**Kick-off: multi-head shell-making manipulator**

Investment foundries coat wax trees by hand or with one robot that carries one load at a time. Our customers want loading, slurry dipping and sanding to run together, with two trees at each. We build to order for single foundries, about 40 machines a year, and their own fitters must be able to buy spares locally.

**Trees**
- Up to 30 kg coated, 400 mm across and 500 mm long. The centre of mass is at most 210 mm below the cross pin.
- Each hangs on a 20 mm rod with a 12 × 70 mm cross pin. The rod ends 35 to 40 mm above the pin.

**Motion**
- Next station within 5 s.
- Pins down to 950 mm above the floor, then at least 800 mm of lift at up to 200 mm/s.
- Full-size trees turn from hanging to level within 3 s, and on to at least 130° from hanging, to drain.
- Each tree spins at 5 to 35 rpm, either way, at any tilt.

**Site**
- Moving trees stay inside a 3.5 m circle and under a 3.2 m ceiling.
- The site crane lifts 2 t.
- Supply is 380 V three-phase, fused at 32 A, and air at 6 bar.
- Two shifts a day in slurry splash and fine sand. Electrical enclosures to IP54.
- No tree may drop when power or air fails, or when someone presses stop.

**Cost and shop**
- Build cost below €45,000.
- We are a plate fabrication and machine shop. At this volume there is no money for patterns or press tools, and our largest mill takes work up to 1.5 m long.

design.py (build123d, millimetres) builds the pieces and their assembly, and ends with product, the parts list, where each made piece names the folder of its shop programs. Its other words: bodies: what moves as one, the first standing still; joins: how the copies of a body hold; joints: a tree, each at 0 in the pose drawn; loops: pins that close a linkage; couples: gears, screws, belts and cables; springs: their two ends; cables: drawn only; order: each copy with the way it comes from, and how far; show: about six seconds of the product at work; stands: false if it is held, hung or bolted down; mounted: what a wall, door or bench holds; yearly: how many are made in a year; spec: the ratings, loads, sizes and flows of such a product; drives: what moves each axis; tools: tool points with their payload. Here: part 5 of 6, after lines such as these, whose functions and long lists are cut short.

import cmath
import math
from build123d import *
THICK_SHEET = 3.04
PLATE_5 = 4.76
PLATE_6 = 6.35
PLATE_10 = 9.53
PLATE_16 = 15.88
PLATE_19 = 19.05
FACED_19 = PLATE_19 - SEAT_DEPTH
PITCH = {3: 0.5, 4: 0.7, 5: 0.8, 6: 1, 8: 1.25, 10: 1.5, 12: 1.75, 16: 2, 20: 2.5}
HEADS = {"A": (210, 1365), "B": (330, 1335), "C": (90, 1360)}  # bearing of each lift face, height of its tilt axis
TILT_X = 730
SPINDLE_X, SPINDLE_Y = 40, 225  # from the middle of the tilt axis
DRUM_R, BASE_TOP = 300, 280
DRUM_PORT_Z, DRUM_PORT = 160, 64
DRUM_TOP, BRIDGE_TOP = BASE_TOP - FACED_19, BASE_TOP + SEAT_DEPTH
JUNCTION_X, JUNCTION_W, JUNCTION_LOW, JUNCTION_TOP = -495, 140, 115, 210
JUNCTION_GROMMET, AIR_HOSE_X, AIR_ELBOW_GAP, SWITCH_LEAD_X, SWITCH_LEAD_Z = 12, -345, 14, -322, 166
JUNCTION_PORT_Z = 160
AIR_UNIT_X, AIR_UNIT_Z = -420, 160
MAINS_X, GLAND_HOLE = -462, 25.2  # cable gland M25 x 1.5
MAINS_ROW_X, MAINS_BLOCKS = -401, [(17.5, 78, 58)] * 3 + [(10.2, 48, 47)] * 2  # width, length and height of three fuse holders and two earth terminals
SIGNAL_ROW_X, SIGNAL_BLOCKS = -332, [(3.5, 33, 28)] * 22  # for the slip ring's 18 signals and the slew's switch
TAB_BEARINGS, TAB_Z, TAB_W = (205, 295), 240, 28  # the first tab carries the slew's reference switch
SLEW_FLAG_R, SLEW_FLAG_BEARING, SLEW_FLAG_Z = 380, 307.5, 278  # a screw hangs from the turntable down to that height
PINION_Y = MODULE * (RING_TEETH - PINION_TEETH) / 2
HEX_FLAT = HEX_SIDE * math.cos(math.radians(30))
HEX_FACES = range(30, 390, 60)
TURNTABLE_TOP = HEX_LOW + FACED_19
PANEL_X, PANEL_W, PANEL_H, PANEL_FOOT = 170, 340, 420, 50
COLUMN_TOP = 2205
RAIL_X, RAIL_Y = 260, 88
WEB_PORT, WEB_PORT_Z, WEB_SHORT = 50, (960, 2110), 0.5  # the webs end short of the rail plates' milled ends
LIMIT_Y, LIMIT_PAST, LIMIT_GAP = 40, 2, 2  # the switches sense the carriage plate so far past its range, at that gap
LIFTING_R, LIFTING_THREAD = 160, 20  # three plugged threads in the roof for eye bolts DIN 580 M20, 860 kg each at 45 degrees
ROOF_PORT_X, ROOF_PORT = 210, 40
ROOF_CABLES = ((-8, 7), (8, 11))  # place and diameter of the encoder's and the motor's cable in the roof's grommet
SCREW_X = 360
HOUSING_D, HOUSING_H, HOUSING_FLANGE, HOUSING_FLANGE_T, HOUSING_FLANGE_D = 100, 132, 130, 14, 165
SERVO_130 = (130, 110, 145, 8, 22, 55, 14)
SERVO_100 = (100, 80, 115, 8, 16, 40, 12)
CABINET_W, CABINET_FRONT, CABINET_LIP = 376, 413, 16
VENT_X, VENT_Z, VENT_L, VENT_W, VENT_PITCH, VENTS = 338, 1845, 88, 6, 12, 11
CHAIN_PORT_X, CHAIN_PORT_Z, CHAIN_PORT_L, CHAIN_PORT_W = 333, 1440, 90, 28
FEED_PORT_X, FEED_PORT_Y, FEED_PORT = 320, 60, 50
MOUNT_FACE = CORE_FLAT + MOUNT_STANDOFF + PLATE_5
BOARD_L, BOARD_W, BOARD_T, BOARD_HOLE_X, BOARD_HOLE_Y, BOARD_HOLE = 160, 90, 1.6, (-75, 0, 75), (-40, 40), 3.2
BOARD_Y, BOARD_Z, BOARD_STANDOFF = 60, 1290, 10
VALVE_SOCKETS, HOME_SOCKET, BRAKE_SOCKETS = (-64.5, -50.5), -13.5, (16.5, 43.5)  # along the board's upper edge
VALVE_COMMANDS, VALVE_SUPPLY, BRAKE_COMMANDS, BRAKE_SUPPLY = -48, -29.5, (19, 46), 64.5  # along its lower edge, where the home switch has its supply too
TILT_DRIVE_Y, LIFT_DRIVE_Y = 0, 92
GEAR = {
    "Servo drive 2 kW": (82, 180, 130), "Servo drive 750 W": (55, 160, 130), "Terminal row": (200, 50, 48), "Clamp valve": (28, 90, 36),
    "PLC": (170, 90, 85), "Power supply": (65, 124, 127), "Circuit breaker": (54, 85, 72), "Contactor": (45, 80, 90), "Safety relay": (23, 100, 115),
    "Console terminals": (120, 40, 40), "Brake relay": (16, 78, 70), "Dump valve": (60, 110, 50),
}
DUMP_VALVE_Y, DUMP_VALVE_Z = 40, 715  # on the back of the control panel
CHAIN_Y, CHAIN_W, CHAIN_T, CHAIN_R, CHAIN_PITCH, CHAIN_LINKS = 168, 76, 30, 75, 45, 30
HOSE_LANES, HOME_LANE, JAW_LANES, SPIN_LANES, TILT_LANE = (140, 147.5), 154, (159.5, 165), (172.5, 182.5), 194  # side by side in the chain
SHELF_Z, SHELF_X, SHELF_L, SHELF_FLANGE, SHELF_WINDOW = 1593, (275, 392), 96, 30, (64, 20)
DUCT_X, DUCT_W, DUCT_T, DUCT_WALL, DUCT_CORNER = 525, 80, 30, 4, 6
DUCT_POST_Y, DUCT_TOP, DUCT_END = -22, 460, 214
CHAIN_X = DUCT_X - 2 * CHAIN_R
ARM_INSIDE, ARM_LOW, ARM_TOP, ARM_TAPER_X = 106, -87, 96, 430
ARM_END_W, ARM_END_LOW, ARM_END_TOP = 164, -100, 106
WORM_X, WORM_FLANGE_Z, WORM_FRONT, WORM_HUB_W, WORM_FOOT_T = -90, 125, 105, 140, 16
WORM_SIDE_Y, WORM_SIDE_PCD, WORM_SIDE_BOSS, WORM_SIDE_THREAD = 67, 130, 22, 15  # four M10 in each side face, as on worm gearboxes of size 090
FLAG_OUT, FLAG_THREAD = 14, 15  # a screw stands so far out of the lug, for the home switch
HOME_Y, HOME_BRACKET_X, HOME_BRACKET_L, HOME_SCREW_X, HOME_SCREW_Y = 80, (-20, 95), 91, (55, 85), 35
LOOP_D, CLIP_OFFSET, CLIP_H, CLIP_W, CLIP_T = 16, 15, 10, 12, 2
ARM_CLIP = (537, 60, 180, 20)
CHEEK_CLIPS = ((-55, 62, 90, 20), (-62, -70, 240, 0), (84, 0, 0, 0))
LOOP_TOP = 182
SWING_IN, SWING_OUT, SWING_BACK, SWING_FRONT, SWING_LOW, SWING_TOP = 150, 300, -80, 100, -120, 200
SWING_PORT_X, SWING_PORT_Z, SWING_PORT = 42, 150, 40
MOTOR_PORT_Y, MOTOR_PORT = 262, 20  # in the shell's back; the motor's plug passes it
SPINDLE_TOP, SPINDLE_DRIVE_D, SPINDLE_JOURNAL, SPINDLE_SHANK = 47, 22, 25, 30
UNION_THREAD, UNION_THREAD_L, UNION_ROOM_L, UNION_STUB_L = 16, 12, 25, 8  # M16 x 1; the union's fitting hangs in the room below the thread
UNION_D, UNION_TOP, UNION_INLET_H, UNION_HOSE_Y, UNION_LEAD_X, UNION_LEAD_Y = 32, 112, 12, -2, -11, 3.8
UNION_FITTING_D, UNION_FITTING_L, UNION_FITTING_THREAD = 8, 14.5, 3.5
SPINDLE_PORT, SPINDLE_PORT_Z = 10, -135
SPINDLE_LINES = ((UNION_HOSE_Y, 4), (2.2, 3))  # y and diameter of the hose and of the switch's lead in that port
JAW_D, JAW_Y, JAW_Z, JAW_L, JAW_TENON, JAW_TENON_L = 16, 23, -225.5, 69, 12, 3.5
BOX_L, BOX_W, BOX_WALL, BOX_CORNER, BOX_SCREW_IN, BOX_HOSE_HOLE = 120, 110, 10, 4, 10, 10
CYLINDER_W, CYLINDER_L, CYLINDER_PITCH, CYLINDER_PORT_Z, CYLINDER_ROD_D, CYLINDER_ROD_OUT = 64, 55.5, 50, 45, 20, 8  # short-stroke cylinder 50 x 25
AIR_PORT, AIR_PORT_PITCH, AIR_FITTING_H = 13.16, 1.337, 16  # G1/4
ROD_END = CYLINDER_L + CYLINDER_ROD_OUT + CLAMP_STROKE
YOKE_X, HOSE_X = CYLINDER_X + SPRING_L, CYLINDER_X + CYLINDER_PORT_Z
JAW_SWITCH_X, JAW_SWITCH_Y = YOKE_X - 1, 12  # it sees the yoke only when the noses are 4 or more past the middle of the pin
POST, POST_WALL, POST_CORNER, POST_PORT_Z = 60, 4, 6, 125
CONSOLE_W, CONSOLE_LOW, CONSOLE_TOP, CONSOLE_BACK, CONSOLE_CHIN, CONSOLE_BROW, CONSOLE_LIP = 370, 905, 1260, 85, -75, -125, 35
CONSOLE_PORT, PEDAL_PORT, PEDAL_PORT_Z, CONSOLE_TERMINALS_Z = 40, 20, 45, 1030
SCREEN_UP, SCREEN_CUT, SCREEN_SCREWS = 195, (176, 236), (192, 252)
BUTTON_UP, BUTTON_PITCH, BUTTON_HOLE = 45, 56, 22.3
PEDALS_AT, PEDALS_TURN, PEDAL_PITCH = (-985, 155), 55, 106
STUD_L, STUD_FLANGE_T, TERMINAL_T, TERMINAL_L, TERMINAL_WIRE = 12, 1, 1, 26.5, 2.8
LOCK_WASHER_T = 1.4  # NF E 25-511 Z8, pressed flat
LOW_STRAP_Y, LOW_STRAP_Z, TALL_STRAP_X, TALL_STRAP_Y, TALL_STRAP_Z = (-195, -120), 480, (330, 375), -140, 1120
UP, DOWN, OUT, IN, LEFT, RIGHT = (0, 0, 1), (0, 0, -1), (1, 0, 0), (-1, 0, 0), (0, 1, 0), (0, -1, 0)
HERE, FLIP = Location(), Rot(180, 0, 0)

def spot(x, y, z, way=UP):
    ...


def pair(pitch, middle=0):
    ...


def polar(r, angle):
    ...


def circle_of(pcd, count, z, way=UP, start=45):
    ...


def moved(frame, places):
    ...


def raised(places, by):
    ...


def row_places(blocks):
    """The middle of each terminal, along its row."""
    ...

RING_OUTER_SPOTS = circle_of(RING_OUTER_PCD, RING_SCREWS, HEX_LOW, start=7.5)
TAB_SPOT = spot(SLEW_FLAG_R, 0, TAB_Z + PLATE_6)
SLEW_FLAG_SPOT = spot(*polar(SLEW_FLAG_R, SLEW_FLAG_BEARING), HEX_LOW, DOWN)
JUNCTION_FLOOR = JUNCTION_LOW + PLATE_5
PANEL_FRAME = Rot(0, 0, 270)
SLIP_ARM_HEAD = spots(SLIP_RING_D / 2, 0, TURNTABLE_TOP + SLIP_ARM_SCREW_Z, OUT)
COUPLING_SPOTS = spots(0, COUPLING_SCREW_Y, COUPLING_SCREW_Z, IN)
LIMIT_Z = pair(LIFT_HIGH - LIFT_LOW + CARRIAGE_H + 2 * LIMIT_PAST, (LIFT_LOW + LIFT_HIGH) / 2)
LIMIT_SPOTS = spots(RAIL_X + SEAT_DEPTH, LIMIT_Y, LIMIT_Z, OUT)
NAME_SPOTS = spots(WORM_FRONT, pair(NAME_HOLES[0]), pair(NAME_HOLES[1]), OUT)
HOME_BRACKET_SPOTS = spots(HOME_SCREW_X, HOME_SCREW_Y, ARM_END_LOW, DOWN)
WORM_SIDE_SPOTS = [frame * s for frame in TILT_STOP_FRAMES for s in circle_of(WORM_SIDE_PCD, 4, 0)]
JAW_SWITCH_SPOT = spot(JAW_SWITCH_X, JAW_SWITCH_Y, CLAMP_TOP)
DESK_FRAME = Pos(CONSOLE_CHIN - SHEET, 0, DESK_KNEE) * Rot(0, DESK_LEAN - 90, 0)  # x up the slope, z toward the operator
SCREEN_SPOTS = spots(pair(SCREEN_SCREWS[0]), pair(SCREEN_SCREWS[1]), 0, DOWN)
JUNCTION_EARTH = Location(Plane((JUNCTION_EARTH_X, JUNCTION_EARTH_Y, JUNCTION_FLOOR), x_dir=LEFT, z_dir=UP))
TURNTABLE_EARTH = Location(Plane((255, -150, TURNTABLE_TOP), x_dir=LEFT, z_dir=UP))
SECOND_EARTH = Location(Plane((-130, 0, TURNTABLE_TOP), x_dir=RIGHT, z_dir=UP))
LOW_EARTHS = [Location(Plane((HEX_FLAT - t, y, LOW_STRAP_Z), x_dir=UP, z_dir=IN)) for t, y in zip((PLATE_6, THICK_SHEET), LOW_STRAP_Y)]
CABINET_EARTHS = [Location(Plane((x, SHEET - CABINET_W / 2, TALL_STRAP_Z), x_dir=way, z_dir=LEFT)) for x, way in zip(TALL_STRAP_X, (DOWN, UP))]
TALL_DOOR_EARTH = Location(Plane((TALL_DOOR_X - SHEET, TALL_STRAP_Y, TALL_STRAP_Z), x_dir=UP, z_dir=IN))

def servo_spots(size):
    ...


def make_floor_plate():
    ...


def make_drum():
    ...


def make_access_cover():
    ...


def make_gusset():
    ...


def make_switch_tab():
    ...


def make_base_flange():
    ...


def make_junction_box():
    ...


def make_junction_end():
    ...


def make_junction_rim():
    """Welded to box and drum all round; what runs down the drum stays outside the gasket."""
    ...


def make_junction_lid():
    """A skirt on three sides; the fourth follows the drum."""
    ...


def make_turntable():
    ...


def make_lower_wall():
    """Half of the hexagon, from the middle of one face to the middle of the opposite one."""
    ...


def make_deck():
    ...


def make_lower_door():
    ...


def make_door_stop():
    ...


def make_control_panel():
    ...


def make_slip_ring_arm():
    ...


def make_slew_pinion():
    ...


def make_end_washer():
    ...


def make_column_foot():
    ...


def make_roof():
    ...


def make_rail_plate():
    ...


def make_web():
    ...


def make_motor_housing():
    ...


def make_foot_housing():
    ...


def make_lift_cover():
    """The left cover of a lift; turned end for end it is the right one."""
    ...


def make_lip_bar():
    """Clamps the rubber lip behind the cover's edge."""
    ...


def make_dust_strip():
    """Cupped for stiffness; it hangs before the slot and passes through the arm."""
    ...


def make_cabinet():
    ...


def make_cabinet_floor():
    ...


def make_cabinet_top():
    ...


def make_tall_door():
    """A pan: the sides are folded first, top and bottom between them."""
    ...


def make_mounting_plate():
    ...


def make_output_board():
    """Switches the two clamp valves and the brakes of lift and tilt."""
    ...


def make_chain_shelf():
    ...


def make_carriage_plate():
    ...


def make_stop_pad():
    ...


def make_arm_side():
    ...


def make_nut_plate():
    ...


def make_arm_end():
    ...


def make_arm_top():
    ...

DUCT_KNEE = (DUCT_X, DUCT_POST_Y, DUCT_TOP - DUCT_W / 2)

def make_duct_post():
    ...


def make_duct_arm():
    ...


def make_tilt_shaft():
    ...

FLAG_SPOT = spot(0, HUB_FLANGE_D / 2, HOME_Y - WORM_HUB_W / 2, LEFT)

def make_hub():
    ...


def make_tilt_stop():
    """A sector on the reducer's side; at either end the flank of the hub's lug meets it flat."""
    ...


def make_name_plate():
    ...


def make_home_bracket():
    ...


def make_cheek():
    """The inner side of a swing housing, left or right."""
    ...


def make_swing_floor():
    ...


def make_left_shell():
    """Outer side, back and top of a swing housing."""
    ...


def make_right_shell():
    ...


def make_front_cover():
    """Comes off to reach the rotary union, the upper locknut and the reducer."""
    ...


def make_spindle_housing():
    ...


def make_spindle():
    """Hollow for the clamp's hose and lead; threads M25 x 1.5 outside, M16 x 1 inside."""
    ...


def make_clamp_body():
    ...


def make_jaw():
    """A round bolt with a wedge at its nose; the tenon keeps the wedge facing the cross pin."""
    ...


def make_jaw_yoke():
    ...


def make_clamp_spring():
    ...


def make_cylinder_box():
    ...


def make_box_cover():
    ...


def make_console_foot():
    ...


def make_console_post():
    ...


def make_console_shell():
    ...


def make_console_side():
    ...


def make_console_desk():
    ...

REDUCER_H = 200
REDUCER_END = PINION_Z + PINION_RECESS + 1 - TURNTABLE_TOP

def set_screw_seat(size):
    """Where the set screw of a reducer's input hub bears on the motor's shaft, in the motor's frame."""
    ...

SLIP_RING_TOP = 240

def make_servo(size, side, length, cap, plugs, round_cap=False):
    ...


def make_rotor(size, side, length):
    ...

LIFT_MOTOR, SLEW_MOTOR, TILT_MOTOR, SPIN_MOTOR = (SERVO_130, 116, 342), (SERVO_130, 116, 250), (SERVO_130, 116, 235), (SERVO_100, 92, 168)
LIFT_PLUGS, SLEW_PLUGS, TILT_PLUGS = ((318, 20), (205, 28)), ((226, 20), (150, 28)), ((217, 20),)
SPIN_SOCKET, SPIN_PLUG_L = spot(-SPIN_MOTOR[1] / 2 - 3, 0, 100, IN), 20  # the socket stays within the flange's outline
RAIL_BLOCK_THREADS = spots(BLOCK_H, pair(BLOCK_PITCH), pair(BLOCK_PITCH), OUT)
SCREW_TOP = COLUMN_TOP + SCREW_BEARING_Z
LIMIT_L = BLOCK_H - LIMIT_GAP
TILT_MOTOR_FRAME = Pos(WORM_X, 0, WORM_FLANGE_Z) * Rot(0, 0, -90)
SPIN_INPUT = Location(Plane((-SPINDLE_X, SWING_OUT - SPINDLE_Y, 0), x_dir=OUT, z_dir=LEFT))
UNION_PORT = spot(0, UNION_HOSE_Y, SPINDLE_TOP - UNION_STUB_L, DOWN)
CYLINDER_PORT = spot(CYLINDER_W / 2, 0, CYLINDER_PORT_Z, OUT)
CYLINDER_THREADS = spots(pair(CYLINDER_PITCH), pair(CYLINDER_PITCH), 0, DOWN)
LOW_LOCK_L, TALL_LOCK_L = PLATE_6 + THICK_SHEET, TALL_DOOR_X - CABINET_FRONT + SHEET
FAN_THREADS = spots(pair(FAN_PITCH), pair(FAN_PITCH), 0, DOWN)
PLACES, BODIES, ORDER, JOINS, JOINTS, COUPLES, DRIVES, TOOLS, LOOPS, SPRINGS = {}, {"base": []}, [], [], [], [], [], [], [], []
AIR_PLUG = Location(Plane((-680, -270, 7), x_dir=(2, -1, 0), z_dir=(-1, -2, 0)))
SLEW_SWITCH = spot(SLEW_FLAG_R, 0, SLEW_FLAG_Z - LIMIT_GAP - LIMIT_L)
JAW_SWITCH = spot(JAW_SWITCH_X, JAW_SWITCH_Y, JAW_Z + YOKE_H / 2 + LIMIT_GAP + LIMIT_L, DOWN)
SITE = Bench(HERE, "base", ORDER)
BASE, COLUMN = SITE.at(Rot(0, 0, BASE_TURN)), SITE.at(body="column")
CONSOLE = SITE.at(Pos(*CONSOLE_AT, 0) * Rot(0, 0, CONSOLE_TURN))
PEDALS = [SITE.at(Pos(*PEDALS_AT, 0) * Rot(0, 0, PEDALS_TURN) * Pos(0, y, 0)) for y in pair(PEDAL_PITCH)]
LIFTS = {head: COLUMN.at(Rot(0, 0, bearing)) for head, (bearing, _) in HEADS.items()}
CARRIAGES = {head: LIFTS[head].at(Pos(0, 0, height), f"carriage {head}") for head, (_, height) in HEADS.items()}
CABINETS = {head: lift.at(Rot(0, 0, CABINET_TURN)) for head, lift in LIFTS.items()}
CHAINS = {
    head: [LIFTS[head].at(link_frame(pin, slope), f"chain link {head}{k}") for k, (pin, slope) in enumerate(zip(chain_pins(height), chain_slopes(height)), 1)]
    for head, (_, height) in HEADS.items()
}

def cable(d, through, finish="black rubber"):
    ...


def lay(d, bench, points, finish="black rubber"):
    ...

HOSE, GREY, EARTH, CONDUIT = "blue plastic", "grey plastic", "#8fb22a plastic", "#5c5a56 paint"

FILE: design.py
def wire_end(stud):
    return tuple((stud * Pos(TERMINAL_L, 0, LOCK_WASHER_T + TERMINAL_WIRE)).position)


def strap(frame, frame_stud, arch, way, door, door_stud):
    """An earth strap, arched so that the door can open."""
    cable(5, [frame.station(wire_end(frame_stud), UP), frame.station(arch, way), frame.at(body=door).station(wire_end(door_stud), DOWN)], EARTH)


def wire_site():
    box, post = (JUNCTION_X - 14, 0, JUNCTION_PORT_Z), (POST / 2 + 14, 0, POST_PORT_Z)
    cable(36, [
        CONSOLE.station(post, OUT), CONSOLE.station((POST / 2 + 36, 0, POST_PORT_Z), OUT), SITE.station((-695, 710, 22), (1, 0.2, -0.1)), SITE.station((-355, 865, 19), (1, 0.35, 0)),
        SITE.station((-50, 935, 19), (1, 0, 0)), SITE.station((170, 730, 19), (-0.1, -1, 0)), SITE.station((-40, 540, 40), (-1, -0.35, 0.1)), SITE.station((-430, 320, 110), (-1, -0.8, 0.15)),
        BASE.station((-645, 120, 140), (0, -1, 0.15)), BASE.station((JUNCTION_X - 34, 0, JUNCTION_PORT_Z), OUT), BASE.station(box, OUT),
    ], CONDUIT)
    z, signals = JUNCTION_PORT_Z, JUNCTION_FLOOR + 0.75 * SIGNAL_BLOCKS[0][2]
    near, far = pair(0.8 * SIGNAL_BLOCKS[0][1], SIGNAL_ROW_X)
    *cores, (earth_x, earth_y) = [(MAINS_ROW_X - length / 2, y) for y, (_, length, _) in zip(row_places(MAINS_BLOCKS), MAINS_BLOCKS)]
    cable(10, BASE.run([box, (-484, 0, z), (-452, 28, z + 18), (near, 28, z + 18), (near, 28, signals)], 32), GREY)  # over the earth terminals
    lay(16, BASE, [(-200, 420, PLATE_16 + 8), (-330, 330, PLATE_16 + 8), (MAINS_X, 260, PLATE_16 + 8), (MAINS_X, 165, z), (MAINS_X, JUNCTION_W / 2 - 14, z)])
    for k, (x, y) in enumerate(cores):  # its three phases and its earth
        lay(5, BASE, [(MAINS_X, JUNCTION_W / 2 - 14, z + 3 * k - 4.5), (MAINS_X, y, z - 10), (x, y, z - 10)], EARTH if k == 3 else "black rubber")
    x, y, low = wire_end(JUNCTION_EARTH)
    lay(5, BASE, [(x, y, low), (x, earth_y, low), (earth_x, earth_y, low + 16)], EARTH)
    lay(14, BASE, [(MAINS_ROW_X + MAINS_BLOCKS[0][1] / 2, 8, z - 4), (0, 10, z - 4), (0, 10, BRIDGE_TOP)])
    cable(10, BASE.run([(far, -22, signals), (far, -22, z + 12), (-240, -22, z + 12), (8, -14, z + 24), (8, -10, BRIDGE_TOP)], 30), GREY)
    lay(8, BASE, [(AIR_HOSE_X, -JUNCTION_W / 2 - AIR_ELBOW_GAP, AIR_UNIT_Z), (AIR_HOSE_X, -8, AIR_UNIT_Z), (-300, -6, DRUM_PORT_Z + 12), (-12, -6, DRUM_PORT_Z + 12), (-12, -6, BRIDGE_TOP)], HOSE)
    x, y, z = *polar(SLEW_FLAG_R, TAB_BEARINGS[0]), SWITCH_LEAD_Z
    lay(4, BASE, [(x, y, SLEW_SWITCH.position.Z - 26), (x, y, z), (SWITCH_LEAD_X, -110, z), (SWITCH_LEAD_X, -35, z), (far, -35, signals)], GREY)
    y = -JUNCTION_W / 2 - 34
    lay(8, BASE, [(AIR_UNIT_X - 67, y, AIR_UNIT_Z), (AIR_UNIT_X - 105, y, AIR_UNIT_Z), (AIR_UNIT_X - 165, y, 7), tuple((AIR_PLUG * Pos(0, 0, -50)).position), tuple(AIR_PLUG.position)])
    keys = CONSOLE.at(DESK_FRAME)
    width, height, depth = GEAR["Console terminals"]
    front, (low, top) = CONSOLE_BACK - THICK_SHEET - depth, pair(height, CONSOLE_TERMINALS_Z)
    lay(10, CONSOLE, [post, (-12, 0, POST_PORT_Z), (-12, 0, low + 12), (front, 0, low + 12)], GREY)
    lay(6, CONSOLE, [(front + 22, 40, top), keys.seen_from(CONSOLE, (SCREEN_UP, 40, -96)), keys.seen_from(CONSOLE, (SCREEN_UP, 40, -36))], GREY)
    for k in range(6):
        y = BUTTON_PITCH * (2.5 - k)
        lane = y * width / CONSOLE_W
        lay(4, CONSOLE, [keys.seen_from(CONSOLE, (BUTTON_UP, y, z)) for z in (-46, -80)] + [(front + 22, lane, low - 38), (front + 22, lane, low)], GREY)
    for k, pedal in enumerate(PEDALS[::-1]):
        y, lane = 3.5 - 7 * k, (2 * k - 1) * (PEDAL_PITCH / 2 - 3.5)  # both leads run back between the pedals
        floor = [pedal.seen_from(CONSOLE, p) for p in ((-16, 0, 16), (-40, 0, 12), (-40, lane, 4), (250, lane, 4))]
        lay(5, CONSOLE, floor + [(100 - y, -215, 14), (100 - y, y, PEDAL_PORT_Z), (12, y, PEDAL_PORT_Z), (12, y, CONSOLE_LOW + 80), (12, 6 * y, top - 12), (front, 6 * y, top - 12)])

def wire_lower_cabinet():
    panel, top, x = COLUMN.at(PANEL_FRAME), BRIDGE_TOP + SLIP_RING_TOP, PANEL_X + 20
    lay(14, panel, [(20, -20, top), (20, -20, 600), (100, -250, 662), (x + 10, -250, 662), (x + 10, -138, 662), (x + 10, -138, 602)])
    lay(10, panel, [(20, 0, top), (20, 0, 620), (100, -270, 620), (x, -270, 457), (x, -120, 457)], GREY)
    lay(5, panel, [(0, -30, top), (0, -30, 570), (80, -230, 570), (x, -230, 435), (x, -120, 435)], EARTH)
    stud = wire_end(TURNTABLE_EARTH)
    lay(5, panel, [stud, (stud[0], -90, stud[2]), (x + 5, -90, 390), (x + 5, -90, 420)], EARTH)
    x2, y2, z2 = wire_end(SECOND_EARTH)
    lay(5, COLUMN, [(-30, 15, top), (-30, 15, 570), (x2, y2 - 40, 540), (x2, y2 - 40, z2), (x2, y2, z2)], EARTH)
    for phase in (-1, 0, 1):  # from the breaker through one contactor, then the other, to the terminal row
        depth, (breaker, first, second) = x + 10 * phase, [y + 15 * phase for y in (-138, -85, -38)]
        lay(5, panel, [(depth, breaker, 518), (depth, breaker, 490), (depth, first, 490), (depth, first, 520)])
        lay(5, panel, [(depth, first, 600), (depth, first, 630), (depth, second, 630), (depth, second, 600)])
        lay(5, panel, [(depth, second, 520), (depth, second, 470)])
    lay(5, panel, [(x + 25, -138, 518), (x + 25, -138, 477), (x + 25, 25, 477), (x + 25, 25, 498)])  # the 24 V supply is fed before the contactors
    depth = x + 36  # the brakes' 24 V runs from the terminal row through an auxiliary contact of each contactor, and back
    lay(4, panel, [(x + 10, -105, 470), (depth, -105, 495), (depth, -105, 520)], GREY)
    lay(4, panel, [(depth + 4, -68, 600), (depth + 4, -68, 620), (depth + 4, -30, 620), (depth + 4, -30, 600)], GREY)
    lay(4, panel, [(depth, -20, 520), (depth, -20, 495), (x + 10, -16, 470)], GREY)
    lay(4, panel, [(x + 5, 80, 432), (x + 5, 152, 432), (x + 5, 152, 476)], GREY)  # on through the brake relay to the slew motor's cable
    lay(5, panel, [(x + 5, 152, 554), (x + 5, 152, 590)], GREY)
    for d, y in ((12, -8), (6, 6)):  # the PLC's inputs and outputs, and its bus to screen and drives
        lay(d, panel, [(PANEL_X + 48, y, 445), (PANEL_X + 140, y, 445), (PANEL_X + 140, y, 725), (PANEL_X + 85, y, 725)], GREY)
    for y, z in ((-3, 510), (60, 498)):  # stop circuit and 24 V
        lay(5, panel, [(x + 5, y, 470), (x + 5, y, z)], GREY)
    for y, depth, z in ((-38, x + 30, 640), (-85, x + 38, 650)):  # the contactors' coils
        lay(4, panel, [(depth, -3, 610), (depth, -3, z), (depth, y, z), (depth, y, 600)], GREY)
    lay(7, panel, [(x, 80, 445), (x, 122, 445), (x, 122, 590)])
    lay(4, panel, [(x + 15, -3, 610), (x + 15, -3, 680)], GREY)
    lay(4, panel, [(x, 40, 622), (x, 40, 725), (x, 15, 725)], GREY)
    lay(5, panel, [(x + 20, 15, 745), (x + 20, 81, 745)], GREY)
    lay(4, panel, [(x + 10, 4, 470), (x + 10, 4, 510)], GREY)  # the valve rail, from the safety relay's instant contacts
    inlet, outlets = pair(GEAR["Dump valve"][1], DUMP_VALVE_Z)
    back, left, edge = PANEL_X - PLATE_5 - 18, DUMP_VALVE_Y + GEAR["Dump valve"][0] / 2, PANEL_W / 2 + 15
    lay(4, panel, [(x + 10, 80, 462), (x + 10, edge, 462), (x + 10, edge, DUMP_VALVE_Z), (back, edge, DUMP_VALVE_Z), (back, left, DUMP_VALVE_Z)], GREY)  # and on to the dump valve
    lay(8, panel, [(0, 25, top), (0, 25, 570), (back, DUMP_VALVE_Y, 610), (back, DUMP_VALVE_Y, inlet)], HOSE)
    motor = COLUMN.at(Pos(0, PINION_Y, TURNTABLE_TOP + REDUCER_H) * Rot(0, 0, 45))
    for (z, _), d, y in zip(SLEW_PLUGS, (7, 10), (105, 125)):
        lay(d, panel, [(PANEL_X + 50, y, 770), (PANEL_X + 50, y, 835), (20, y - 185, 835), motor.seen_from(panel, (-170, 0, z)), motor.seen_from(panel, (-84, 0, z))])
    for number, bearing in enumerate(HEX_FACES, 1):
        strap(COLUMN.at(Rot(0, 0, bearing)), LOW_EARTHS[0], (HEX_FLAT - 25, sum(LOW_STRAP_Y) / 2, LOW_STRAP_Z + 90), LEFT, f"lower door {number}", LOW_EARTHS[1])
    for k, face in enumerate(CABINETS.values()):
        for n, (d, finish) in enumerate(((11, "black rubber"), (8, GREY))):
            y, port = -105 + 30 * k + 14 * n, (FEED_PORT_X - 8, FEED_PORT_Y + 14 * n - 6)
            riser = [(PANEL_X + 48, y, 445), (PANEL_X + 152, y, 445), (PANEL_X + 152, y, 815)]
            rise = [face.seen_from(panel, p) for p in ((*port, 815), (*port, 960), (MOUNT_FACE + 18, port[1], 1030), (MOUNT_FACE + 18, port[1], 1075))]
            lay(d, panel, riser + rise, finish)
        start = [panel.seen_from(face, (back, DUMP_VALVE_Y + (0, 18, -18)[k], z)) for z in (outlets, 850)]
        lay(8, face, [*start, (FEED_PORT_X + 12, FEED_PORT_Y, 850), (FEED_PORT_X + 12, FEED_PORT_Y, 1000), (FEED_PORT_X + 12, -100, 1150), (MOUNT_FACE + 17, -100, 1190), (MOUNT_FACE + 17, -100, 1225)], HOSE)


def wire_cabinet(head):
    face, lift, x = CABINETS[head], LIFTS[head], MOUNT_FACE + 20
    lay(6, face, [(x - 5, -86, 1270), (x - 5, -64, 1270)], HOSE)
    for y, low, via in ((-115, 1560, -135), (-50, 1560, -20), (TILT_DRIVE_Y, 1790, 0), (LIFT_DRIVE_Y, 1790, 138)):  # 380 V and network to the drives
        start = max(min(via, 120), -60)
        lay(7, face, [(x, start, 1125), (x, start, 1155), (x + 20, via, 1205), (x + 20, via, 1380), (x - 3, y, 1500), (x - 3, y, low)])
    for socket in (VALVE_COMMANDS, VALVE_SUPPLY, HOME_SOCKET, *BRAKE_COMMANDS, BRAKE_SUPPLY):
        lay(5, face, [(x - 3, BOARD_Y + socket, 1125), (x - 3, BOARD_Y + socket, BOARD_Z - BOARD_W / 2)], GREY)
    for socket, y, z in zip(VALVE_SOCKETS, (-50, -100), (1355, 1367)):
        lay(4, face, [(x - 3, BOARD_Y + socket, BOARD_Z + BOARD_W / 2), (x - 3, BOARD_Y + socket, z), (x - 3, y + 9, z), (x - 3, y + 9, 1315)], GREY)
    for socket, drive in zip(BRAKE_SOCKETS, (TILT_DRIVE_Y + 15, LIFT_DRIVE_Y - 12)):  # the brakes' 24 V joins the motor cables at the drives
        lay(4, face, [(x - 3, BOARD_Y + socket, BOARD_Z + BOARD_W / 2), (x - 3, BOARD_Y + socket, 1400), (x + 10, drive, 1700), (x + 10, drive, 1790)], GREY)
    lay(4, face, [(x, 130, 1100), (x, 163, 1100), (x, 163, VENT_Z - 60)], GREY)
    stud = wire_end(CABINET_EARTHS[0])
    lay(5, face, [stud, (*stud[:2], 1040), (x, -50, 1040), (x, -50, 1075)], EARTH)
    strap(face, CABINET_EARTHS[1], (CABINET_FRONT - 10, TALL_STRAP_Y - 15, TALL_STRAP_Z + 90), (1, 0.8, 0), f"tall door {head}", TALL_DOOR_EARTH)
    encoder, power = [COLUMN_TOP + HOUSING_H + z for z, _ in LIFT_PLUGS]
    to_plugs = [(250, -8, power - 30), (225, 0, encoder), (SCREW_X - 84, 0, encoder)], [(SCREW_X - 77, 0, power - 45), (SCREW_X - 77, 0, power - 16)]
    for (y, d), to_plug in zip(ROOF_CABLES, to_plugs):
        inside = [(370, LIFT_DRIVE_Y + y, 1970), (370, LIFT_DRIVE_Y + y, 2030), (370, y, WEB_PORT_Z[1]), (120, y, WEB_PORT_Z[1])]
        outside = [(ROOF_PORT_X, y, WEB_PORT_Z[1]), (ROOF_PORT_X, y, COLUMN_TOP + 30), (238, y, COLUMN_TOP + 80), (230, y, COLUMN_TOP + 200)]
        lay(d, lift, [face.seen_from(lift, p) for p in inside] + outside + to_plug)
    for z, y in zip(LIMIT_Z, (-6, 6)):
        down = [(RAIL_X - 26, LIMIT_Y, z), (185, LIMIT_Y, z)] + [(185, LIMIT_Y, WEB_PORT_Z[0] + 30)] * (z > 1000)
        lay(4, lift, down + [face.seen_from(lift, p) for p in ((170, y, WEB_PORT_Z[0]), (x, y, WEB_PORT_Z[0]), (x, y, 1075))], GREY)


def through_chain(head, d, lane, start):
    """From a unit in the cabinet, out at its side and over the cable chain, as far as the top of the duct."""
    face, lift = CABINETS[head], LIFTS[head]
    x, y, _ = lift.seen_from(face, (CHAIN_X, lane, 0))
    lead = [start, (start[0], start[1], start[2] + 55), (x, start[1], CHAIN_PORT_Z)] if start[0] else [(x, *start[1:]), (x, start[1], CHAIN_PORT_Z)]
    arch = [link.station((CHAIN_PITCH / 2, lane - CHAIN_Y, 0), OUT) for link in CHAINS[head]]
    return face.run(lead + [(x, y, CHAIN_PORT_Z), (x, y, SHELF_Z)], 3.8 * d) + arch


def round_hub(carriage, swing, side):
    """The sleeve arches from the arm's clip and turns back into the cheek's first clip; from there it is held, round the hub and up to the port."""
    x, z, _, spacer = ARM_CLIP
    y = ARM_INSIDE / 2 + PLATE_10 + spacer + CLIP_H
    first, *held = [(cx, side * (SWING_IN - lift - CLIP_H), cz, (dx, 0, dz)) for cx, cz, bearing, lift in CHEEK_CLIPS for dx, dz in [polar(1, bearing + 90)]]
    bend, lane = (LOOP_TOP - first[2]) / 2, held[0][1]
    on_arm = [(x, side * y, z - 16, UP), (x, side * y, z + CLIP_W / 2, UP), (TILT_X + first[0], side * (y + 15), LOOP_TOP, (1, side * 0.1, 0))]
    on_cheek = [(first[0] + bend, first[1] - side * 4, LOOP_TOP - bend, (0, side * 0.1, -1)), first, (-115, lane - side * 6, 0, (0, side * 0.1, -1)), held[0], (8, lane, -88, OUT), held[1], (64, lane, 105, (-0.42, 0, 0.9))]
    return [bench.station(s[:3], s[3]) for bench, stations in ((carriage, on_arm), (swing, on_cheek)) for s in stations]


def wire_head(head):
    carriage = CARRIAGES[head]
    swing = carriage.at(Pos(TILT_X, 0, 0), f"swing {head}")
    top, x = DUCT_TOP + 10, MOUNT_FACE + 17

    def down_duct(d, lane, row, layer, post, port_x, port_z, end):
        inside = [(DUCT_X, lane, top), (DUCT_X + row, lane, layer), (DUCT_X + row, post, layer), (DUCT_X + row, post, 80), (port_x, post, port_z)]
        return carriage.run(inside + [(port_x, end[1], port_z), end], 3.8 * d)[:-1]

    for k, (side, number, valve, drive) in enumerate(((1, 2, -100, -115), (-1, 1, -50, -50))):
        loop = round_hub(carriage, swing, side)
        cable(LOOP_D, loop)
        first, last = SITE.seen_from(carriage, loop[0][1]), SITE.seen_from(swing, loop[-1][1])
        y, plug = side * SPINDLE_Y, side * (SWING_OUT + SPIN_SOCKET.position.Z)

        def into_housing(d, dx, z, points):
            return swing.run([last, (SWING_PORT_X + dx, last[1], z), *points], 3.8 * d)[1:]

        z = SWING_PORT_Z + 4
        inside = into_housing(6, -2, z, [(SPINDLE_X, y, z), (SPINDLE_X, y, UNION_TOP + UNION_INLET_H)])
        cable(6, through_chain(head, 6, HOSE_LANES[k], (x, valve, 1315)) + down_duct(6, HOSE_LANES[k], -3, (436, 428)[k], (-49, -14)[k], 526, 14, first) + loop + inside, HOSE)
        inside = into_housing(4, -8, z - 4, [(SPINDLE_X + UNION_LEAD_X, y, z - 4), (SPINDLE_X + UNION_LEAD_X, y, UNION_TOP)])
        cable(4, through_chain(head, 4, JAW_LANES[k], (x, (-34, -28)[k], 1125)) + down_duct(4, JAW_LANES[k], 6, (440, 434)[k], (-45, -10)[k], 538, 18, first) + loop + inside, GREY)
        port, z = side * MOTOR_PORT_Y, z + 7
        to_port = [(SWING_PORT_X + 3, port, z), (SWING_BACK + 34, port, z), (SWING_BACK + 34, port, 0), (SWING_BACK - 34, port, 0)]
        inside = into_housing(8, 3, z, [*to_port, (SWING_BACK - 34, plug, 0), (SPIN_SOCKET.position.X - SPIN_PLUG_L, plug, 0)])
        cable(8, through_chain(head, 8, SPIN_LANES[k], (None, drive, 1560)) + down_duct(8, SPIN_LANES[k], -3, (414, 400)[k], (-31, 2)[k], 536, 5, first) + loop + inside)

        spindle = swing.at(Pos(SPINDLE_X, y, 0), f"spindle {head}{number}")
        (hose, _), (lead, _), stub, z = *SPINDLE_LINES, SPINDLE_TOP - UNION_STUB_L, SPINDLE_PORT_Z
        fitting = JAW_Z + CYLINDER_W / 2 + AIR_FITTING_H
        lay(4, spindle, [(0, hose, stub - UNION_FITTING_L), (0, hose, -50), (4.5, hose, -90), (4.5, hose, z), (-30, hose, z), (HOSE_X, 0, z), (HOSE_X, 0, fitting)], HOSE)
        tail = (JAW_SWITCH_X, JAW_SWITCH_Y)
        cable(3, spindle.run([(0, UNION_LEAD_Y, stub), (0, UNION_LEAD_Y, 0), (4, lead, -90), (4, lead, z), (-24, lead, z), (-42, 6, z + 4), (*tail, z + 4), (*tail, JAW_SWITCH.position.Z + 26)], 9), GREY)
    y, z = ARM_END_W / 2 + 6, ARM_END_LOW + 9
    home = [(DUCT_X, HOME_LANE, top), (DUCT_X - 3, HOME_LANE, 421), (DUCT_X - 3, -42, 421), (DUCT_X - 3, -42, 3), (DUCT_X - 3, y, 3), (560, y, z), (TILT_X - 90, y, z), (TILT_X - 50, HOME_Y, z), (TILT_X - 14, HOME_Y, z)]
    cable(4, through_chain(head, 4, HOME_LANE, (x, BOARD_Y + HOME_SOCKET, BOARD_Z + BOARD_W / 2)) + carriage.run(home, 16), GREY)
    z, plug = DUCT_KNEE[2], WORM_FLANGE_Z + TILT_PLUGS[0][0]
    tilt = carriage.run([(DUCT_X, TILT_LANE, top), (DUCT_X + 4, TILT_LANE, z), (DUCT_X + 4, 155, z)], 36) + [carriage.station((DUCT_X + 46, 113, z), OUT), carriage.station((622, 130, plug + 32), (0.5, -0.1, -0.85)), carriage.station((TILT_X + WORM_X, 84, plug), RIGHT)]
    cable(10, through_chain(head, 10, TILT_LANE, (None, TILT_DRIVE_Y, 1790)) + tilt)


wire_site()
wire_lower_cabinet()
for letter in HEADS:
    wire_cabinet(letter)
    wire_head(letter)


# Pieces

LIGHT, CABINET_GREY, DARK, BLACK = "#b0b2ab paint", "#999b96 paint", "#6f736a paint", "#121821 paint"
S235, DC01, GALVANISED = "mild steel S235", "steel DC01", "galvanised steel DX51D"
MADE = {
    "Floor plate": (S235, "#8d8b88 paint"), "Drum": (S235, BLACK), "Gusset": (S235, BLACK), "Base flange": (S235, BLACK), "Access cover": (DC01, "#8e1630 paint"),
    "Junction box": (S235, BLACK), "Junction end": (S235, BLACK), "Junction rim": (S235, BLACK), "Junction lid": (DC01, BLACK), "Switch tab": (S235, BLACK),
    "Turntable": (S235, LIGHT), "Lower wall": (S235, LIGHT), "Deck": (S235, LIGHT), "Door stop": (S235, LIGHT), "Lower door": (DC01, LIGHT),
    "Control panel": (S235, "zinc steel"), "Slip ring arm": (GALVANISED, "zinc steel"), "Slew pinion": ("alloy steel 42CrMo4", "blackened steel"), "End washer": ("steel C45", "blackened steel"),
    "Column foot": (S235, LIGHT), "Rail plate": (S235, LIGHT), "Web": (S235, LIGHT), "Roof": (S235, LIGHT), "Motor housing": ("steel C45", "#7c2342 paint"), "Foot housing": ("steel C45", "blackened steel"),
    "Lift cover": (DC01, LIGHT), "Lip bar": (GALVANISED, "zinc steel"), "Dust strip": ("PP", "#c4b9a0 plastic"),
    "Cabinet": (DC01, CABINET_GREY), "Cabinet floor": (DC01, CABINET_GREY), "Cabinet top": (DC01, CABINET_GREY), "Chain shelf": (S235, CABINET_GREY), "Tall door": (DC01, CABINET_GREY),
    "Mounting plate": (S235, "zinc steel"), "Output board": ("FR4", "green"),
    "Carriage plate": (S235, LIGHT), "Stop pad": (S235, LIGHT), "Nut plate": (S235, LIGHT), "Arm side": (S235, LIGHT), "Arm end": (S235, LIGHT), "Arm top": (S235, LIGHT), "Duct post": (S235, LIGHT), "Duct arm": (S235, LIGHT),
    "Tilt shaft": ("alloy steel 42CrMo4", "blackened steel"), "Hub": ("steel C45", "blackened steel"), "Name plate": (DC01, "#d02a3e paint"), "Home bracket": (S235, "zinc steel"),
    "Cheek": (S235, CABINET_GREY), "Swing floor": (S235, CABINET_GREY), "Left shell": (DC01, LIGHT), "Right shell": (DC01, LIGHT), "Front cover": (DC01, "#dcd42c paint"),
    "Spindle housing": ("steel C45", "blackened steel"), "Spindle": ("alloy steel 42CrMo4", "blackened steel"), "Clamp body": ("steel C45", "blackened steel"), "Jaw": ("steel C45", "blackened steel"),
    "Jaw yoke": (S235, "blackened steel"), "Clamp spring": ("spring steel", "bright steel"), "Cylinder box": ("aluminium 6061-T6", "aluminium"), "Box cover": ("aluminium 5052-H32", "aluminium"),
    "Console foot": (S235, "#8d8b88 paint"), "Console post": (S235, DARK), "Console shell": (DC01, DARK), "Console side": (DC01, DARK), "Console desk": (DC01, LIGHT),
    "Tilt stop": (S235, "blackened steel"),
}


def thread(places, d, length, pitch=None, male=False):
    return [{"male": male, "d": d, "pitch": pitch or PITCH[d], "from": list(p.position), "to": list((p * Pos(0, 0, -length)).position)} for p in places]


def bought(name, material, finish, grams, *threads):
    return {"bought": name, "material": material, "finish": finish, "grams": grams, **({"threads": sum(threads, [])} if threads else {})}


def servo_pieces(kind, name, finish, case, rotor):
    return {f"{kind} motor": bought(name, "aluminium", finish, case), f"{kind} motor rotor": bought(name, "steel", "bright steel", rotor)}


def lock_pieces(kind, name, finish, barrel):
    return {
        f"{kind} lock": bought(name, "zinc", finish, 130, thread([HERE], 22, barrel - 0.2, 1, True)),
        f"{kind} lock handle": bought(name, "zinc", finish, 50, thread([spot(0, 0, -barrel - 2.8, DOWN)], 5, 9)),
    }


SLEWING_RING = "ball slewing ring bearing 013.25.630 with lip seals, inner gear module 6, 82 teeth"
PLANETARY = "planetary reducer, frame 142, 40:1, 600 N m, keyed input 22"
TILT_REDUCER = "worm gearbox, 90 centres, 80:1, 365 N m at 600 rpm, hollow shaft 40, keyed input 22"
SPIN_REDUCER = "worm gearbox, 40 centres, 50:1, 39 N m, hollow shaft 22, keyed input 16"
SLIP_RING = "slip ring 5 x 32 A 380 V (three phases, two earths), 18 signal rings, with rotary air union G1/4"
GUIDE = "profile rail and carriage 30, standard, 1260 long, 38.7 kN"
BALL_SCREW = "ball screw and nut 32 x 10, thread 1230 long, 47.1 kN"
THRUST_BEARING, FLOATING_BEARING = "sealed angular contact ball bearing 7205 B 2RS, 25 x 52 x 15", "sealed deep groove ball bearing 6005 2RS, 25 x 47 x 12"
SPINDLE_BEARING = "taper roller bearing 32005, 25 x 47 x 15"
CYLINDER = "short-stroke air cylinder 50 x 25, spring-extended, inside thread M10"
UNION = "rotary air union M16 x 1 with three slip rings for 24 V, push-in inlet 6, outlet M5 and torque arm"
HINGE, FOOT_SWITCH = "cabinet hinge 43 x 48, die-cast zinc", "foot switch with guard, momentary, 15 A, on 24 V"
MOTOR_BLACK, RING_STEEL = "#1b2230 paint", "bearing steel"
FOAM = "soft self-adhesive EPDM foam strip (15 kPa)"
BOUGHT = {
    **servo_pieces("Slew", "AC servo motor 130, 380 V 1.5 kW, 7.2 N m, 2000 rpm, with brake and absolute encoder, IP65", MOTOR_BLACK, 7200, 2600),
    **servo_pieces("Lift", "AC servo motor 130, 380 V 2 kW, 9.55 N m, 2000 rpm, with brake and absolute encoder, IP65", "#2a3347 paint", 10500, 3900),
    **servo_pieces("Tilt", "AC servo motor 130, short, 380 V 2 kW, 9.55 N m, 2000 rpm, with brake and absolute encoder, IP65", MOTOR_BLACK, 7200, 2700),
    **servo_pieces("Spin", "AC servo motor 100, 380 V 750 W, 2.4 N m, 3000 rpm, with multi-turn absolute encoder, IP65", MOTOR_BLACK, 3000, 1100),
    "Slewing ring inner": bought(SLEWING_RING, "steel", "blackened steel", 58000),
    "Slewing ring outer": bought(SLEWING_RING, "steel", BLACK, 55000, thread(moved(Pos(0, 0, -BASE_TOP), RING_OUTER_SPOTS), 16, 30)),
    "Slew reducer": bought(PLANETARY, "steel", "blackened steel", 10500, thread(circle_of(SERVO_130[2], 4, REDUCER_H, start=0), 8, 20)),
    "Slew reducer output": bought(PLANETARY, "steel", "bright steel", 7000, thread([spot(0, 0, REDUCER_END, DOWN)], 12, 28)),
    "Slew reducer input": bought(PLANETARY, "steel", "bright steel", 800, thread(raised([Pos(0, 0, REDUCER_H) * set_screw_seat(SERVO_130)], 14), 6, 14)),
    "Slip ring core": bought(SLIP_RING, "brass", "brass", 2200),
    "Slip ring housing": bought(SLIP_RING, "aluminium", "aluminium", 2300, thread(moved(Pos(0, 0, -BRIDGE_TOP), SLIP_ARM_HEAD), 6, 11)),
    "Rail": bought(GUIDE, RING_STEEL, "ground steel", 5630),
    "Rail block": bought(GUIDE, RING_STEEL, "ground steel", 880, thread(RAIL_BLOCK_THREADS, 8, 10)),
    "Ball screw": bought(BALL_SCREW, RING_STEEL, "bright steel", 7700, thread([spot(0, 0, SCREW_TOP + 40)], 25, 11, 1.5, True)),
    "Ball nut": bought(BALL_SCREW, RING_STEEL, "grey steel", 935),
    "Thrust bearing outer": bought(THRUST_BEARING, RING_STEEL, "ground steel", 65), "Thrust bearing inner": bought(THRUST_BEARING, RING_STEEL, "ground steel", 70),
    "Floating bearing outer": bought(FLOATING_BEARING, RING_STEEL, "ground steel", 38), "Floating bearing inner": bought(FLOATING_BEARING, RING_STEEL, "ground steel", 42),
    "Circlip": bought("bore circlip DIN 472 52 x 2, groove 55 x 2.15", "spring steel", "blackened steel", 8) | {"flexible": True},
    "Shaft circlip": bought("shaft circlip DIN 471 25 x 1.2, groove 23.9 x 1.3", "spring steel", "blackened steel", 2) | {"flexible": True},
    "Locknut KM5": bought("prevailing-torque shaft locknut KM5, M25 x 1.5", "steel", "blackened steel", 25, thread([spot(0, 0, 7)], 25, 7, 1.5)),
    "Support washer": bought("support washer DIN 988 25 x 35 x 2", "spring steel", "bright steel", 7),
    "Foot seal": bought("rotary shaft seal 30 x 47 x 7, type A, nbr", "rubber", "black rubber", 16),
    "Coupling": bought("jaw coupling 55 x 78 with clamping hubs 20 and 22, 60 N m", "aluminium", "aluminium", 350, thread(raised(COUPLING_SPOTS, -1), 6, 15)),
    "Limit switch": bought("inductive proximity switch M12 x 1, 24 V, 4 mm", "brass", "nickel", 35, thread([spot(0, 0, LIMIT_L)], 12, LIMIT_L + 20, 1, True)),
    "Lock nut M12": bought("hex lock nut M12x1, 15 across flats, 2.5 high", "brass", "nickel", 2, thread([spot(0, 0, 2.5)], 12, 2.5, 1)),
    "Buffer": bought("elastomer stop buffer 40 x 35, stroke 16, 82 J, 7 kN, with steel stud M8 x 18", "rubber", "black rubber", 50, thread([HERE], 8, 18, male=True)),
    **{f"Chain {name}": bought("cable chain 30 x 76, R75, 30 links of 45, with end brackets", "PA6", "#1c2230 plastic", grams) for name, grams in (("link", 24), ("foot", 20), ("head", 18))},
    "Tilt reducer": bought(TILT_REDUCER, "cast iron", "#3d4a52 paint", 17000, thread(moved(TILT_MOTOR_FRAME, servo_spots(SERVO_130)), 8, 14), thread(NAME_SPOTS, 5, 16), thread(HOME_BRACKET_SPOTS, 6, 12), thread(WORM_SIDE_SPOTS, 10, WORM_SIDE_THREAD)),
    "Tilt wheel": bought(TILT_REDUCER, "bronze", "bronze", 5600), "Tilt worm": bought(TILT_REDUCER, "steel", "ground steel", 1400, thread(raised([set_screw_seat(SERVO_130)], 9), 6, 9)),
    "Tilt bearing cup": bought(TILT_REDUCER, RING_STEEL, "ground steel", 200), "Tilt bearing cone": bought(TILT_REDUCER, RING_STEEL, "ground steel", 390),
    "Tilt seal": bought(TILT_REDUCER, "rubber", "black rubber", 40),
    "Spin reducer": bought(SPIN_REDUCER, "aluminium", "aluminium", 1300, thread(moved(SPIN_INPUT, servo_spots(SERVO_100)), 8, 12)),
    "Spin wheel": bought(SPIN_REDUCER, "bronze", "bronze", 750), "Spin worm": bought(SPIN_REDUCER, "steel", "ground steel", 250, thread(raised([set_screw_seat(SERVO_100)], 5), 5, 5)),
    "Spindle bearing cup": bought(SPINDLE_BEARING, RING_STEEL, "ground steel", 36), "Spindle bearing cone": bought(SPINDLE_BEARING, RING_STEEL, "ground steel", 74),
    "Spindle seal": bought("rotary shaft seal 30 x 47 x 7, type B, metal-cased, nbr", "rubber", "black rubber", 16),
    "V-ring": bought("V-ring seal V-30A for a shaft of 30, nbr", "rubber", "black rubber", 3),
    "Rotary union": bought(UNION, "aluminium", "aluminium", 150),
    "Rotary union rotor": bought(UNION, "steel", "stainless steel", 90, thread([spot(0, 0, SPINDLE_TOP)], UNION_THREAD, UNION_STUB_L, 1, True), thread([UNION_PORT], 5, 5)),
    "Union fitting": bought("straight push-in fitting M5 for a hose of 4, with sealing ring and hexagon socket", "brass", "nickel", 3, thread([HERE], 5, UNION_FITTING_THREAD, male=True)),
    "Spin plug": bought("keyed push-pull plug of a hybrid servo cable, IP65", "PA6", "black plastic", 12),
    "Loop clip": bought("rubber-lined P-clip 16 x 12 for M5, DIN 3016", "steel", "zinc steel", 8),
    "Home switch": bought("inductive proximity switch 18 x 18 x 36, 24 V, 5 mm", "ABS", "black plastic", 30),
    "Clamp cylinder": bought(CYLINDER, "aluminium", "aluminium", 430, thread(CYLINDER_THREADS, 8, 17), thread([CYLINDER_PORT], AIR_PORT, 6.8, AIR_PORT_PITCH)),
    "Clamp cylinder rod": bought(CYLINDER, "stainless steel", "stainless steel", 160, thread([spot(0, 0, ROD_END)], 10, 18)),
    "Air fitting": bought("straight push-in fitting G1/4 for a hose of 4", "brass", "nickel", 20, thread([HERE], AIR_PORT, 6, AIR_PORT_PITCH, True)),
    "Guide pin": bought("hardened dowel pin 12 m6 x 100, steel, ISO 8734", "hardened steel", "ground steel", 88),
    "Dowel pin": bought("hardened dowel pin 8 m6 x 24, steel, ISO 8734", "hardened steel", "ground steel", 9),
    "Jaw bush": bought("sintered bronze bush 16 x 22 x 16, oiled", "bronze", "bronze", 20),
    "Jaw wiper": bought("metal-cased wiper ring 16 x 22 x 4, nbr", "rubber", "black rubber", 2),
    **{f"Key {size}": bought(f"parallel key DIN6885 A {size.replace('x', ' x ')}, steel C45", "steel C45", "bright steel", grams) for size, grams in (("12x8x50", 36), ("12x8x100", 73), ("6x6x50", 14))},
    "Spacer 2": bought("steel spacer ring 8.4 x 12 x 2", "steel", "zinc steel", 1),
    "Spacer 12": bought("steel spacer sleeve 6.4 x 10 x 12", "steel", "zinc steel", 4),
    "Spacer 20": bought("aluminium round spacer M5 x 20, plain, outside 10", "aluminium", "aluminium", 3),
    "Spacer 45": bought("aluminium round spacer M8 x 45, plain, outside 16", "aluminium", "aluminium", 18),
    **{f"Cable bush {n}": bought(f"cable bush for a hole of {n}", "PA6", "black plastic", round(n / 10)) for n in (10, 20, 40, 50)},
    "Chain grommet": bought("oval membrane grommet 90 x 28 for eight cables, IP54", "rubber", "black rubber", 18),
    "Roof grommet": bought("membrane grommet for a hole of 40 and two cables, IP54", "rubber", "black rubber", 10),
    "Hose grommet": bought("grommet for a hole of 12 and a hose of 8", "rubber", "black rubber", 1),
    "Lead grommet": bought("grommet for a hole of 12 and a cable of 4", "rubber", "black rubber", 1),
    "Spindle grommet": bought("grommet for a hole of 10, a hose of 4 and a cable of 3", "rubber", "black rubber", 1),
    "Motor grommet": bought("slit grommet for a hole of 20 and a cable of 8", "rubber", "black rubber", 3),
    "Duct guard": bought("oval cable bush 76 x 18", "PA6", "black plastic", 4),
    "Hole plug": bought("rubber hole plug 18", "rubber", "grey rubber", 2),
    "Hole plug 7": bought("rubber hole plug 7", "rubber", "grey rubber", 0.4),
    "Hole plug 32": bought("rubber hole plug 32", "rubber", "grey rubber", 7),
    "Lifting plug": bought("slotted blanking screw M20 x 12, nylon", "PA6", "grey plastic", 6, thread([HERE], LIFTING_THREAD, 12, male=True)),
    "Weld stud": bought("weld stud M6 x 12, ISO 13918 PT, steel 4.8, copper plated", S235, "copper", 2.3, thread([spot(0, 0, STUD_L)], 6, STUD_L - 2, male=True)),
    "Flange nut": bought("serrated flange nut M6, class 8, zinc plated, DIN 6923", "steel", "zinc steel", 3.8, thread([spot(0, 0, 6)], 6, 6)),
    "Lock washer": bought("toothed lock washer for earth contacts 8.2 x 16 x 1.4, spring steel, zinc plated, NF E 25-511 Z8", "steel", "zinc steel", 1.6),
    "Ring terminal": bought("insulated crimp ring terminal for M6 and 6 mm2", "copper", "yellow plastic", 2),
    "Duct plug": bought("ribbed tube plug 80 x 30", "HDPE", "grey plastic", 14),
    "Door gasket": bought(f"{FOAM} 6 x 5", "foam", "black rubber", 5),
    "Junction gasket": bought(f"{FOAM} 6 x 5", "foam", "black rubber", 2),
    "Shell gasket": bought(f"{FOAM} 6 x 5", "foam", "black rubber", 2),
    "Tall gasket": bought(f"{FOAM} 8 x 5", "foam", "black rubber", 16),
    "Port collar": bought("self-adhesive foam ring 62 x 82, 45 long, squeezed to 33", "foam", "black rubber", 6),
    "Cover lip": bought("EPDM rubber strip 25 x 2, punched at 100", "rubber", "black rubber", 75),
    "Hinge fixed leaf": bought(HINGE, "zinc", "black paint", 38), "Hinge door leaf": bought(HINGE, "zinc", "black paint", 42),
    **lock_pieces("Lower", "quarter-turn cabinet lock with flush handle and detent, 34 x 130", "black paint", LOW_LOCK_L),
    **lock_pieces("Tall", "quarter-turn cabinet lock with flush handle and detent, 32 x 80", "chrome", TALL_LOCK_L),
    "Lock nut M22": bought("hex lock nut M22x1, 26 across flats, 2.5 high", "brass", "nickel", 4, thread([spot(0, 0, 2.5)], 22, 2.5, 1)),
    "Lock cam": bought("ramped lock cam 32 with square 8", "steel", "zinc steel", 16),
    "Board standoff": bought("hexagon standoff M3 x 10, male and female", "brass", "brass", 2, thread([HERE], 3, 6, male=True), thread([spot(0, 0, BOARD_STANDOFF)], 3, 7)),
    "Servo drive 2 kW": bought("servo drive 380 V 2 kW, 6 A, 18 A peak, with safe torque off and built-in braking resistor of 100 W", "aluminium", "#30343a plastic", 2000),
    "Servo drive 750 W": bought("servo drive 380 V 750 W, 2.8 A, 8.4 A peak, with safe torque off", "aluminium", "#30343a plastic", 1300),
    "Terminal row": bought("terminal blocks 32 A with fuses and earth, on a 35 mm rail", "PA6", "grey plastic", 450),
    "Junction terminals": bought("three fuse holders 10 x 38 with 32 A fuses and two earth terminals 10 mm2, on a 35 mm rail", "PA6", "grey plastic", 300),
    "Signal terminals": bought("push-in mini terminal blocks 24 V, 22 ways of 3.5, on a 15 mm rail", "PA6", "grey plastic", 80),
    "Console terminals": bought("terminal blocks 24 V, 22 ways, on a 35 mm rail", "PA6", "grey plastic", 180),
    "Clamp valve": bought("pneumatic solenoid valve 3/2, G1/8, 24 V DC 3 W, vented at rest", "aluminium", "aluminium", 170),
    "Dump valve": bought("pneumatic solenoid dump valve 3/2, G1/4, 24 V DC 3 W, vented at rest, with spool monitor, silencer and three push-in outlets", "aluminium", "aluminium", 520),
    "PLC": bought("PLC 24 V 10 W with motion bus for 13 axes", "ABS", "#d8d8d0 plastic", 650),
    "Power supply": bought("rail power supply 380 V to 24 V 480 W, 20 A", "aluminium", "aluminium", 870),
    "Circuit breaker": bought("circuit breaker, 3 poles, 32 A", "PA6", "white plastic", 340),
    "Contactor": bought("contactor, 3 poles, 38 A, coil 24 V, with a 10 A auxiliary contact and a mirror contact", "PA6", "grey plastic", 520),
    "Safety relay": bought("two-channel safety relay 24 V with instant and delayed contacts", "PA6", "yellow plastic", 210),
    "Brake relay": bought("interface relay 24 V, 8 A, with varistor, in a rail socket", "PA6", "grey plastic", 70),
    "Fan": bought("axial fan 120 x 120 x 25 with finger guard, 24 V 4 W, 135 m3/h", "PBT-GF30", "black plastic", 160, thread(FAN_THREADS, 4, 12)),
    "Filter": bought("filter frame 124 x 140 x 10 with mat G4, for a fan of 120, IP54", "ABS", "grey plastic", 70),
    "Conduit connector": bought("flanged connector for metal conduit of 36", "zinc", "zinc steel", 170),
    "Cable gland": bought("cable gland M25 x 1.5 with long thread, cable 9 to 17 mm, nylon, IP68", "PA6", "black plastic", 22, thread([HERE], 25, 14, 1.5, True)),
    "Gland locknut": bought("locknut M25 x 1.5, nylon, 32 across flats", "PA6", "black plastic", 3, thread([spot(0, 0, 6)], 25, 6, 1.5)),
    "Air plug": bought("quick-coupling plug for an air hose of 8", "brass", "nickel", 24),
    "Air unit": bought("air filter, regulator with gauge, lubricator and non-return valve, G1/4, 10 bar", "aluminium", "#3a3a3e paint", 620),
    "Touch screen": bought("touch screen 10 inch, 24 V 12 W", "ABS", "#3a3c44 plastic", 1100, thread(SCREEN_SPOTS, 4, 9.5)),
    "Push button": bought("push button 22 mm, 1 NO, 24 V", "PA6", "black plastic", 35, thread([HERE], 22, 14, 1.5, True)),
    "Stop button": bought("emergency stop button 22 mm, twist release, 2 NC, slim", "PA6", "red plastic", 55, thread([HERE], 22, 14, 1.5, True)),
    "Button ring": bought("fixing ring M22 x 1.5", "PA6", "grey plastic", 4, thread([spot(0, 0, 6)], 22, 6, 1.5)),
    "Foot switch": bought(FOOT_SWITCH, "aluminium", "#8a8886 paint", 1000), "Foot switch pedal": bought(FOOT_SWITCH, "aluminium", "black paint", 220),
    "Clinch nut": {"bought": "CLINCH M5"}, "Clinch standoff": {"bought": "STANDOFF M6x12"}, "Washer M8": {"bought": "ISO7089 M8"},
    **{name: {"bought": name.replace(kind, norm)} for kind, norm in (("Screw", "ISO4762"), ("Button screw", "ISO7380"), ("Set screw", "ISO4026"), ("Hex bolt", "ISO4017"), ("Nut", "ISO4032")) for name in PLACES if name.startswith(f"{kind} M")},
}
PIECES = {name: {"folder": name.lower().replace(" ", "_"), "material": material, "finish": finish} for name, (material, finish) in MADE.items()} | BOUGHT
PIECES["Rail plate"]["threads"] = thread(LIMIT_SPOTS, 12, PLATE_19, 1)
PIECES["Switch tab"]["threads"] = thread([TAB_SPOT], 12, PLATE_6, 1)

PIECES["Hub"]["threads"] = thread([FLAG_SPOT], 6, FLAG_THREAD)
PIECES["Turntable"]["threads"] = thread([SLEW_FLAG_SPOT], 8, FACED_19)
PIECES["Cylinder box"]["threads"] = thread([JAW_SWITCH_SPOT], 12, BOX_WALL, 1)


def copies(name, piece):
    return [place * piece for place in PLACES[name]]


if __name__ == "__main__":
    assembly = Compound(children=[
        *copies("Floor plate", make_floor_plate()),  # Floor plate
        *copies("Drum", make_drum()),  # Drum
        *copies("Gusset", make_gusset()),  # Gusset
        *copies("Base flange", make_base_flange()),  # Base flange
        *copies("Access cover", make_access_cover()),  # Access cover
        *copies("Junction box", make_junction_box()),  # Junction box
        *copies("Junction end", make_junction_end()),  # Junction end
        *copies("Junction rim", make_junction_rim()),  # Junction rim
        *copies("Junction lid", make_junction_lid()),  # Junction lid
        *copies("Switch tab", make_switch_tab()),  # Switch tab
        *copies("Turntable", make_turntable()),  # Turntable
        *copies("Lower wall", make_lower_wall()),  # Lower wall
        *copies("Deck", make_deck()),  # Deck
        *copies("Door stop", make_door_stop()),  # Door stop
        *copies("Lower door", make_lower_door()),  # Lower door
        *copies("Control panel", make_control_panel()),  # Control panel
        *copies("Slip ring arm", make_slip_ring_arm()),  # Slip ring arm
        *copies("Slew pinion", make_slew_pinion()),  # Slew pinion
        *copies("End washer", make_end_washer()),  # End washer
        *copies("Column foot", make_column_foot()),  # Column foot
        *copies("Rail plate", make_rail_plate()),  # Rail plate
        *copies("Web", make_web()),  # Web
        *copies("Roof", make_roof()),  # Roof
        *copies("Motor housing", make_motor_housing()),  # Motor housing
        *copies("Foot housing", make_foot_housing()),  # Foot housing
        *copies("Lift cover", make_lift_cover()),  # Lift cover
        *copies("Lip bar", make_lip_bar()),  # Lip bar
        *copies("Dust strip", make_dust_strip()),  # Dust strip
        *copies("Cabinet", make_cabinet()),  # Cabinet
        *copies("Cabinet floor", make_cabinet_floor()),  # Cabinet floor
        *copies("Cabinet top", make_cabinet_top()),  # Cabinet top
        *copies("Chain shelf", make_chain_shelf()),  # Chain shelf
        *copies("Tall door", make_tall_door()),  # Tall door
        *copies("Mounting plate", make_mounting_plate()),  # Mounting plate
        *copies("Output board", make_output_board()),  # Output board
        *copies("Carriage plate", make_carriage_plate()),  # Carriage plate
        *copies("Stop pad", make_stop_pad()),  # Stop pad
        *copies("Nut plate", make_nut_plate()),  # Nut plate
        *copies("Arm side", make_arm_side()),  # Arm side
        *copies("Arm end", make_arm_end()),  # Arm end
        *copies("Arm top", make_arm_top()),  # Arm top
        *copies("Duct post", make_duct_post()),  # Duct post
        *copies("Duct arm", make_duct_arm()),  # Duct arm
        *copies("Tilt shaft", make_tilt_shaft()),  # Tilt shaft
        *copies("Hub", make_hub()),  # Hub
        *copies("Tilt stop", make_tilt_stop()),  # Tilt stop
        *copies("Name plate", make_name_plate()),  # Name plate
        *copies("Home bracket", make_home_bracket()),  # Home bracket
        *copies("Cheek", make_cheek()),  # Cheek
        *copies("Swing floor", make_swing_floor()),  # Swing floor
        *copies("Left shell", make_left_shell()),  # Left shell
        *copies("Right shell", make_right_shell()),  # Right shell
        *copies("Front cover", make_front_cover()),  # Front cover
        *copies("Spindle housing", make_spindle_housing()),  # Spindle housing
        *copies("Spindle", make_spindle()),  # Spindle
        *copies("Clamp body", make_clamp_body()),  # Clamp body
        *copies("Jaw", make_jaw()),  # Jaw
        *copies("Jaw yoke", make_jaw_yoke()),  # Jaw yoke
        *copies("Clamp spring", make_clamp_spring()),  # Clamp spring
        *copies("Cylinder box", make_cylinder_box()),  # Cylinder box
        *copies("Box cover", make_box_cover()),  # Box cover
        *copies("Console foot", make_console_foot()),  # Console foot
        *copies("Console post", make_console_post()),  # Console post
        *copies("Console shell", make_console_shell()),  # Console shell
        *copies("Console side", make_console_side()),  # Console side
        *copies("Console desk", make_console_desk()),  # Console desk
        *copies("Slew motor", make_servo(*SLEW_MOTOR, 50, SLEW_PLUGS)),  # Slew motor
        *copies("Slew motor rotor", make_rotor(*SLEW_MOTOR)),  # Slew motor rotor
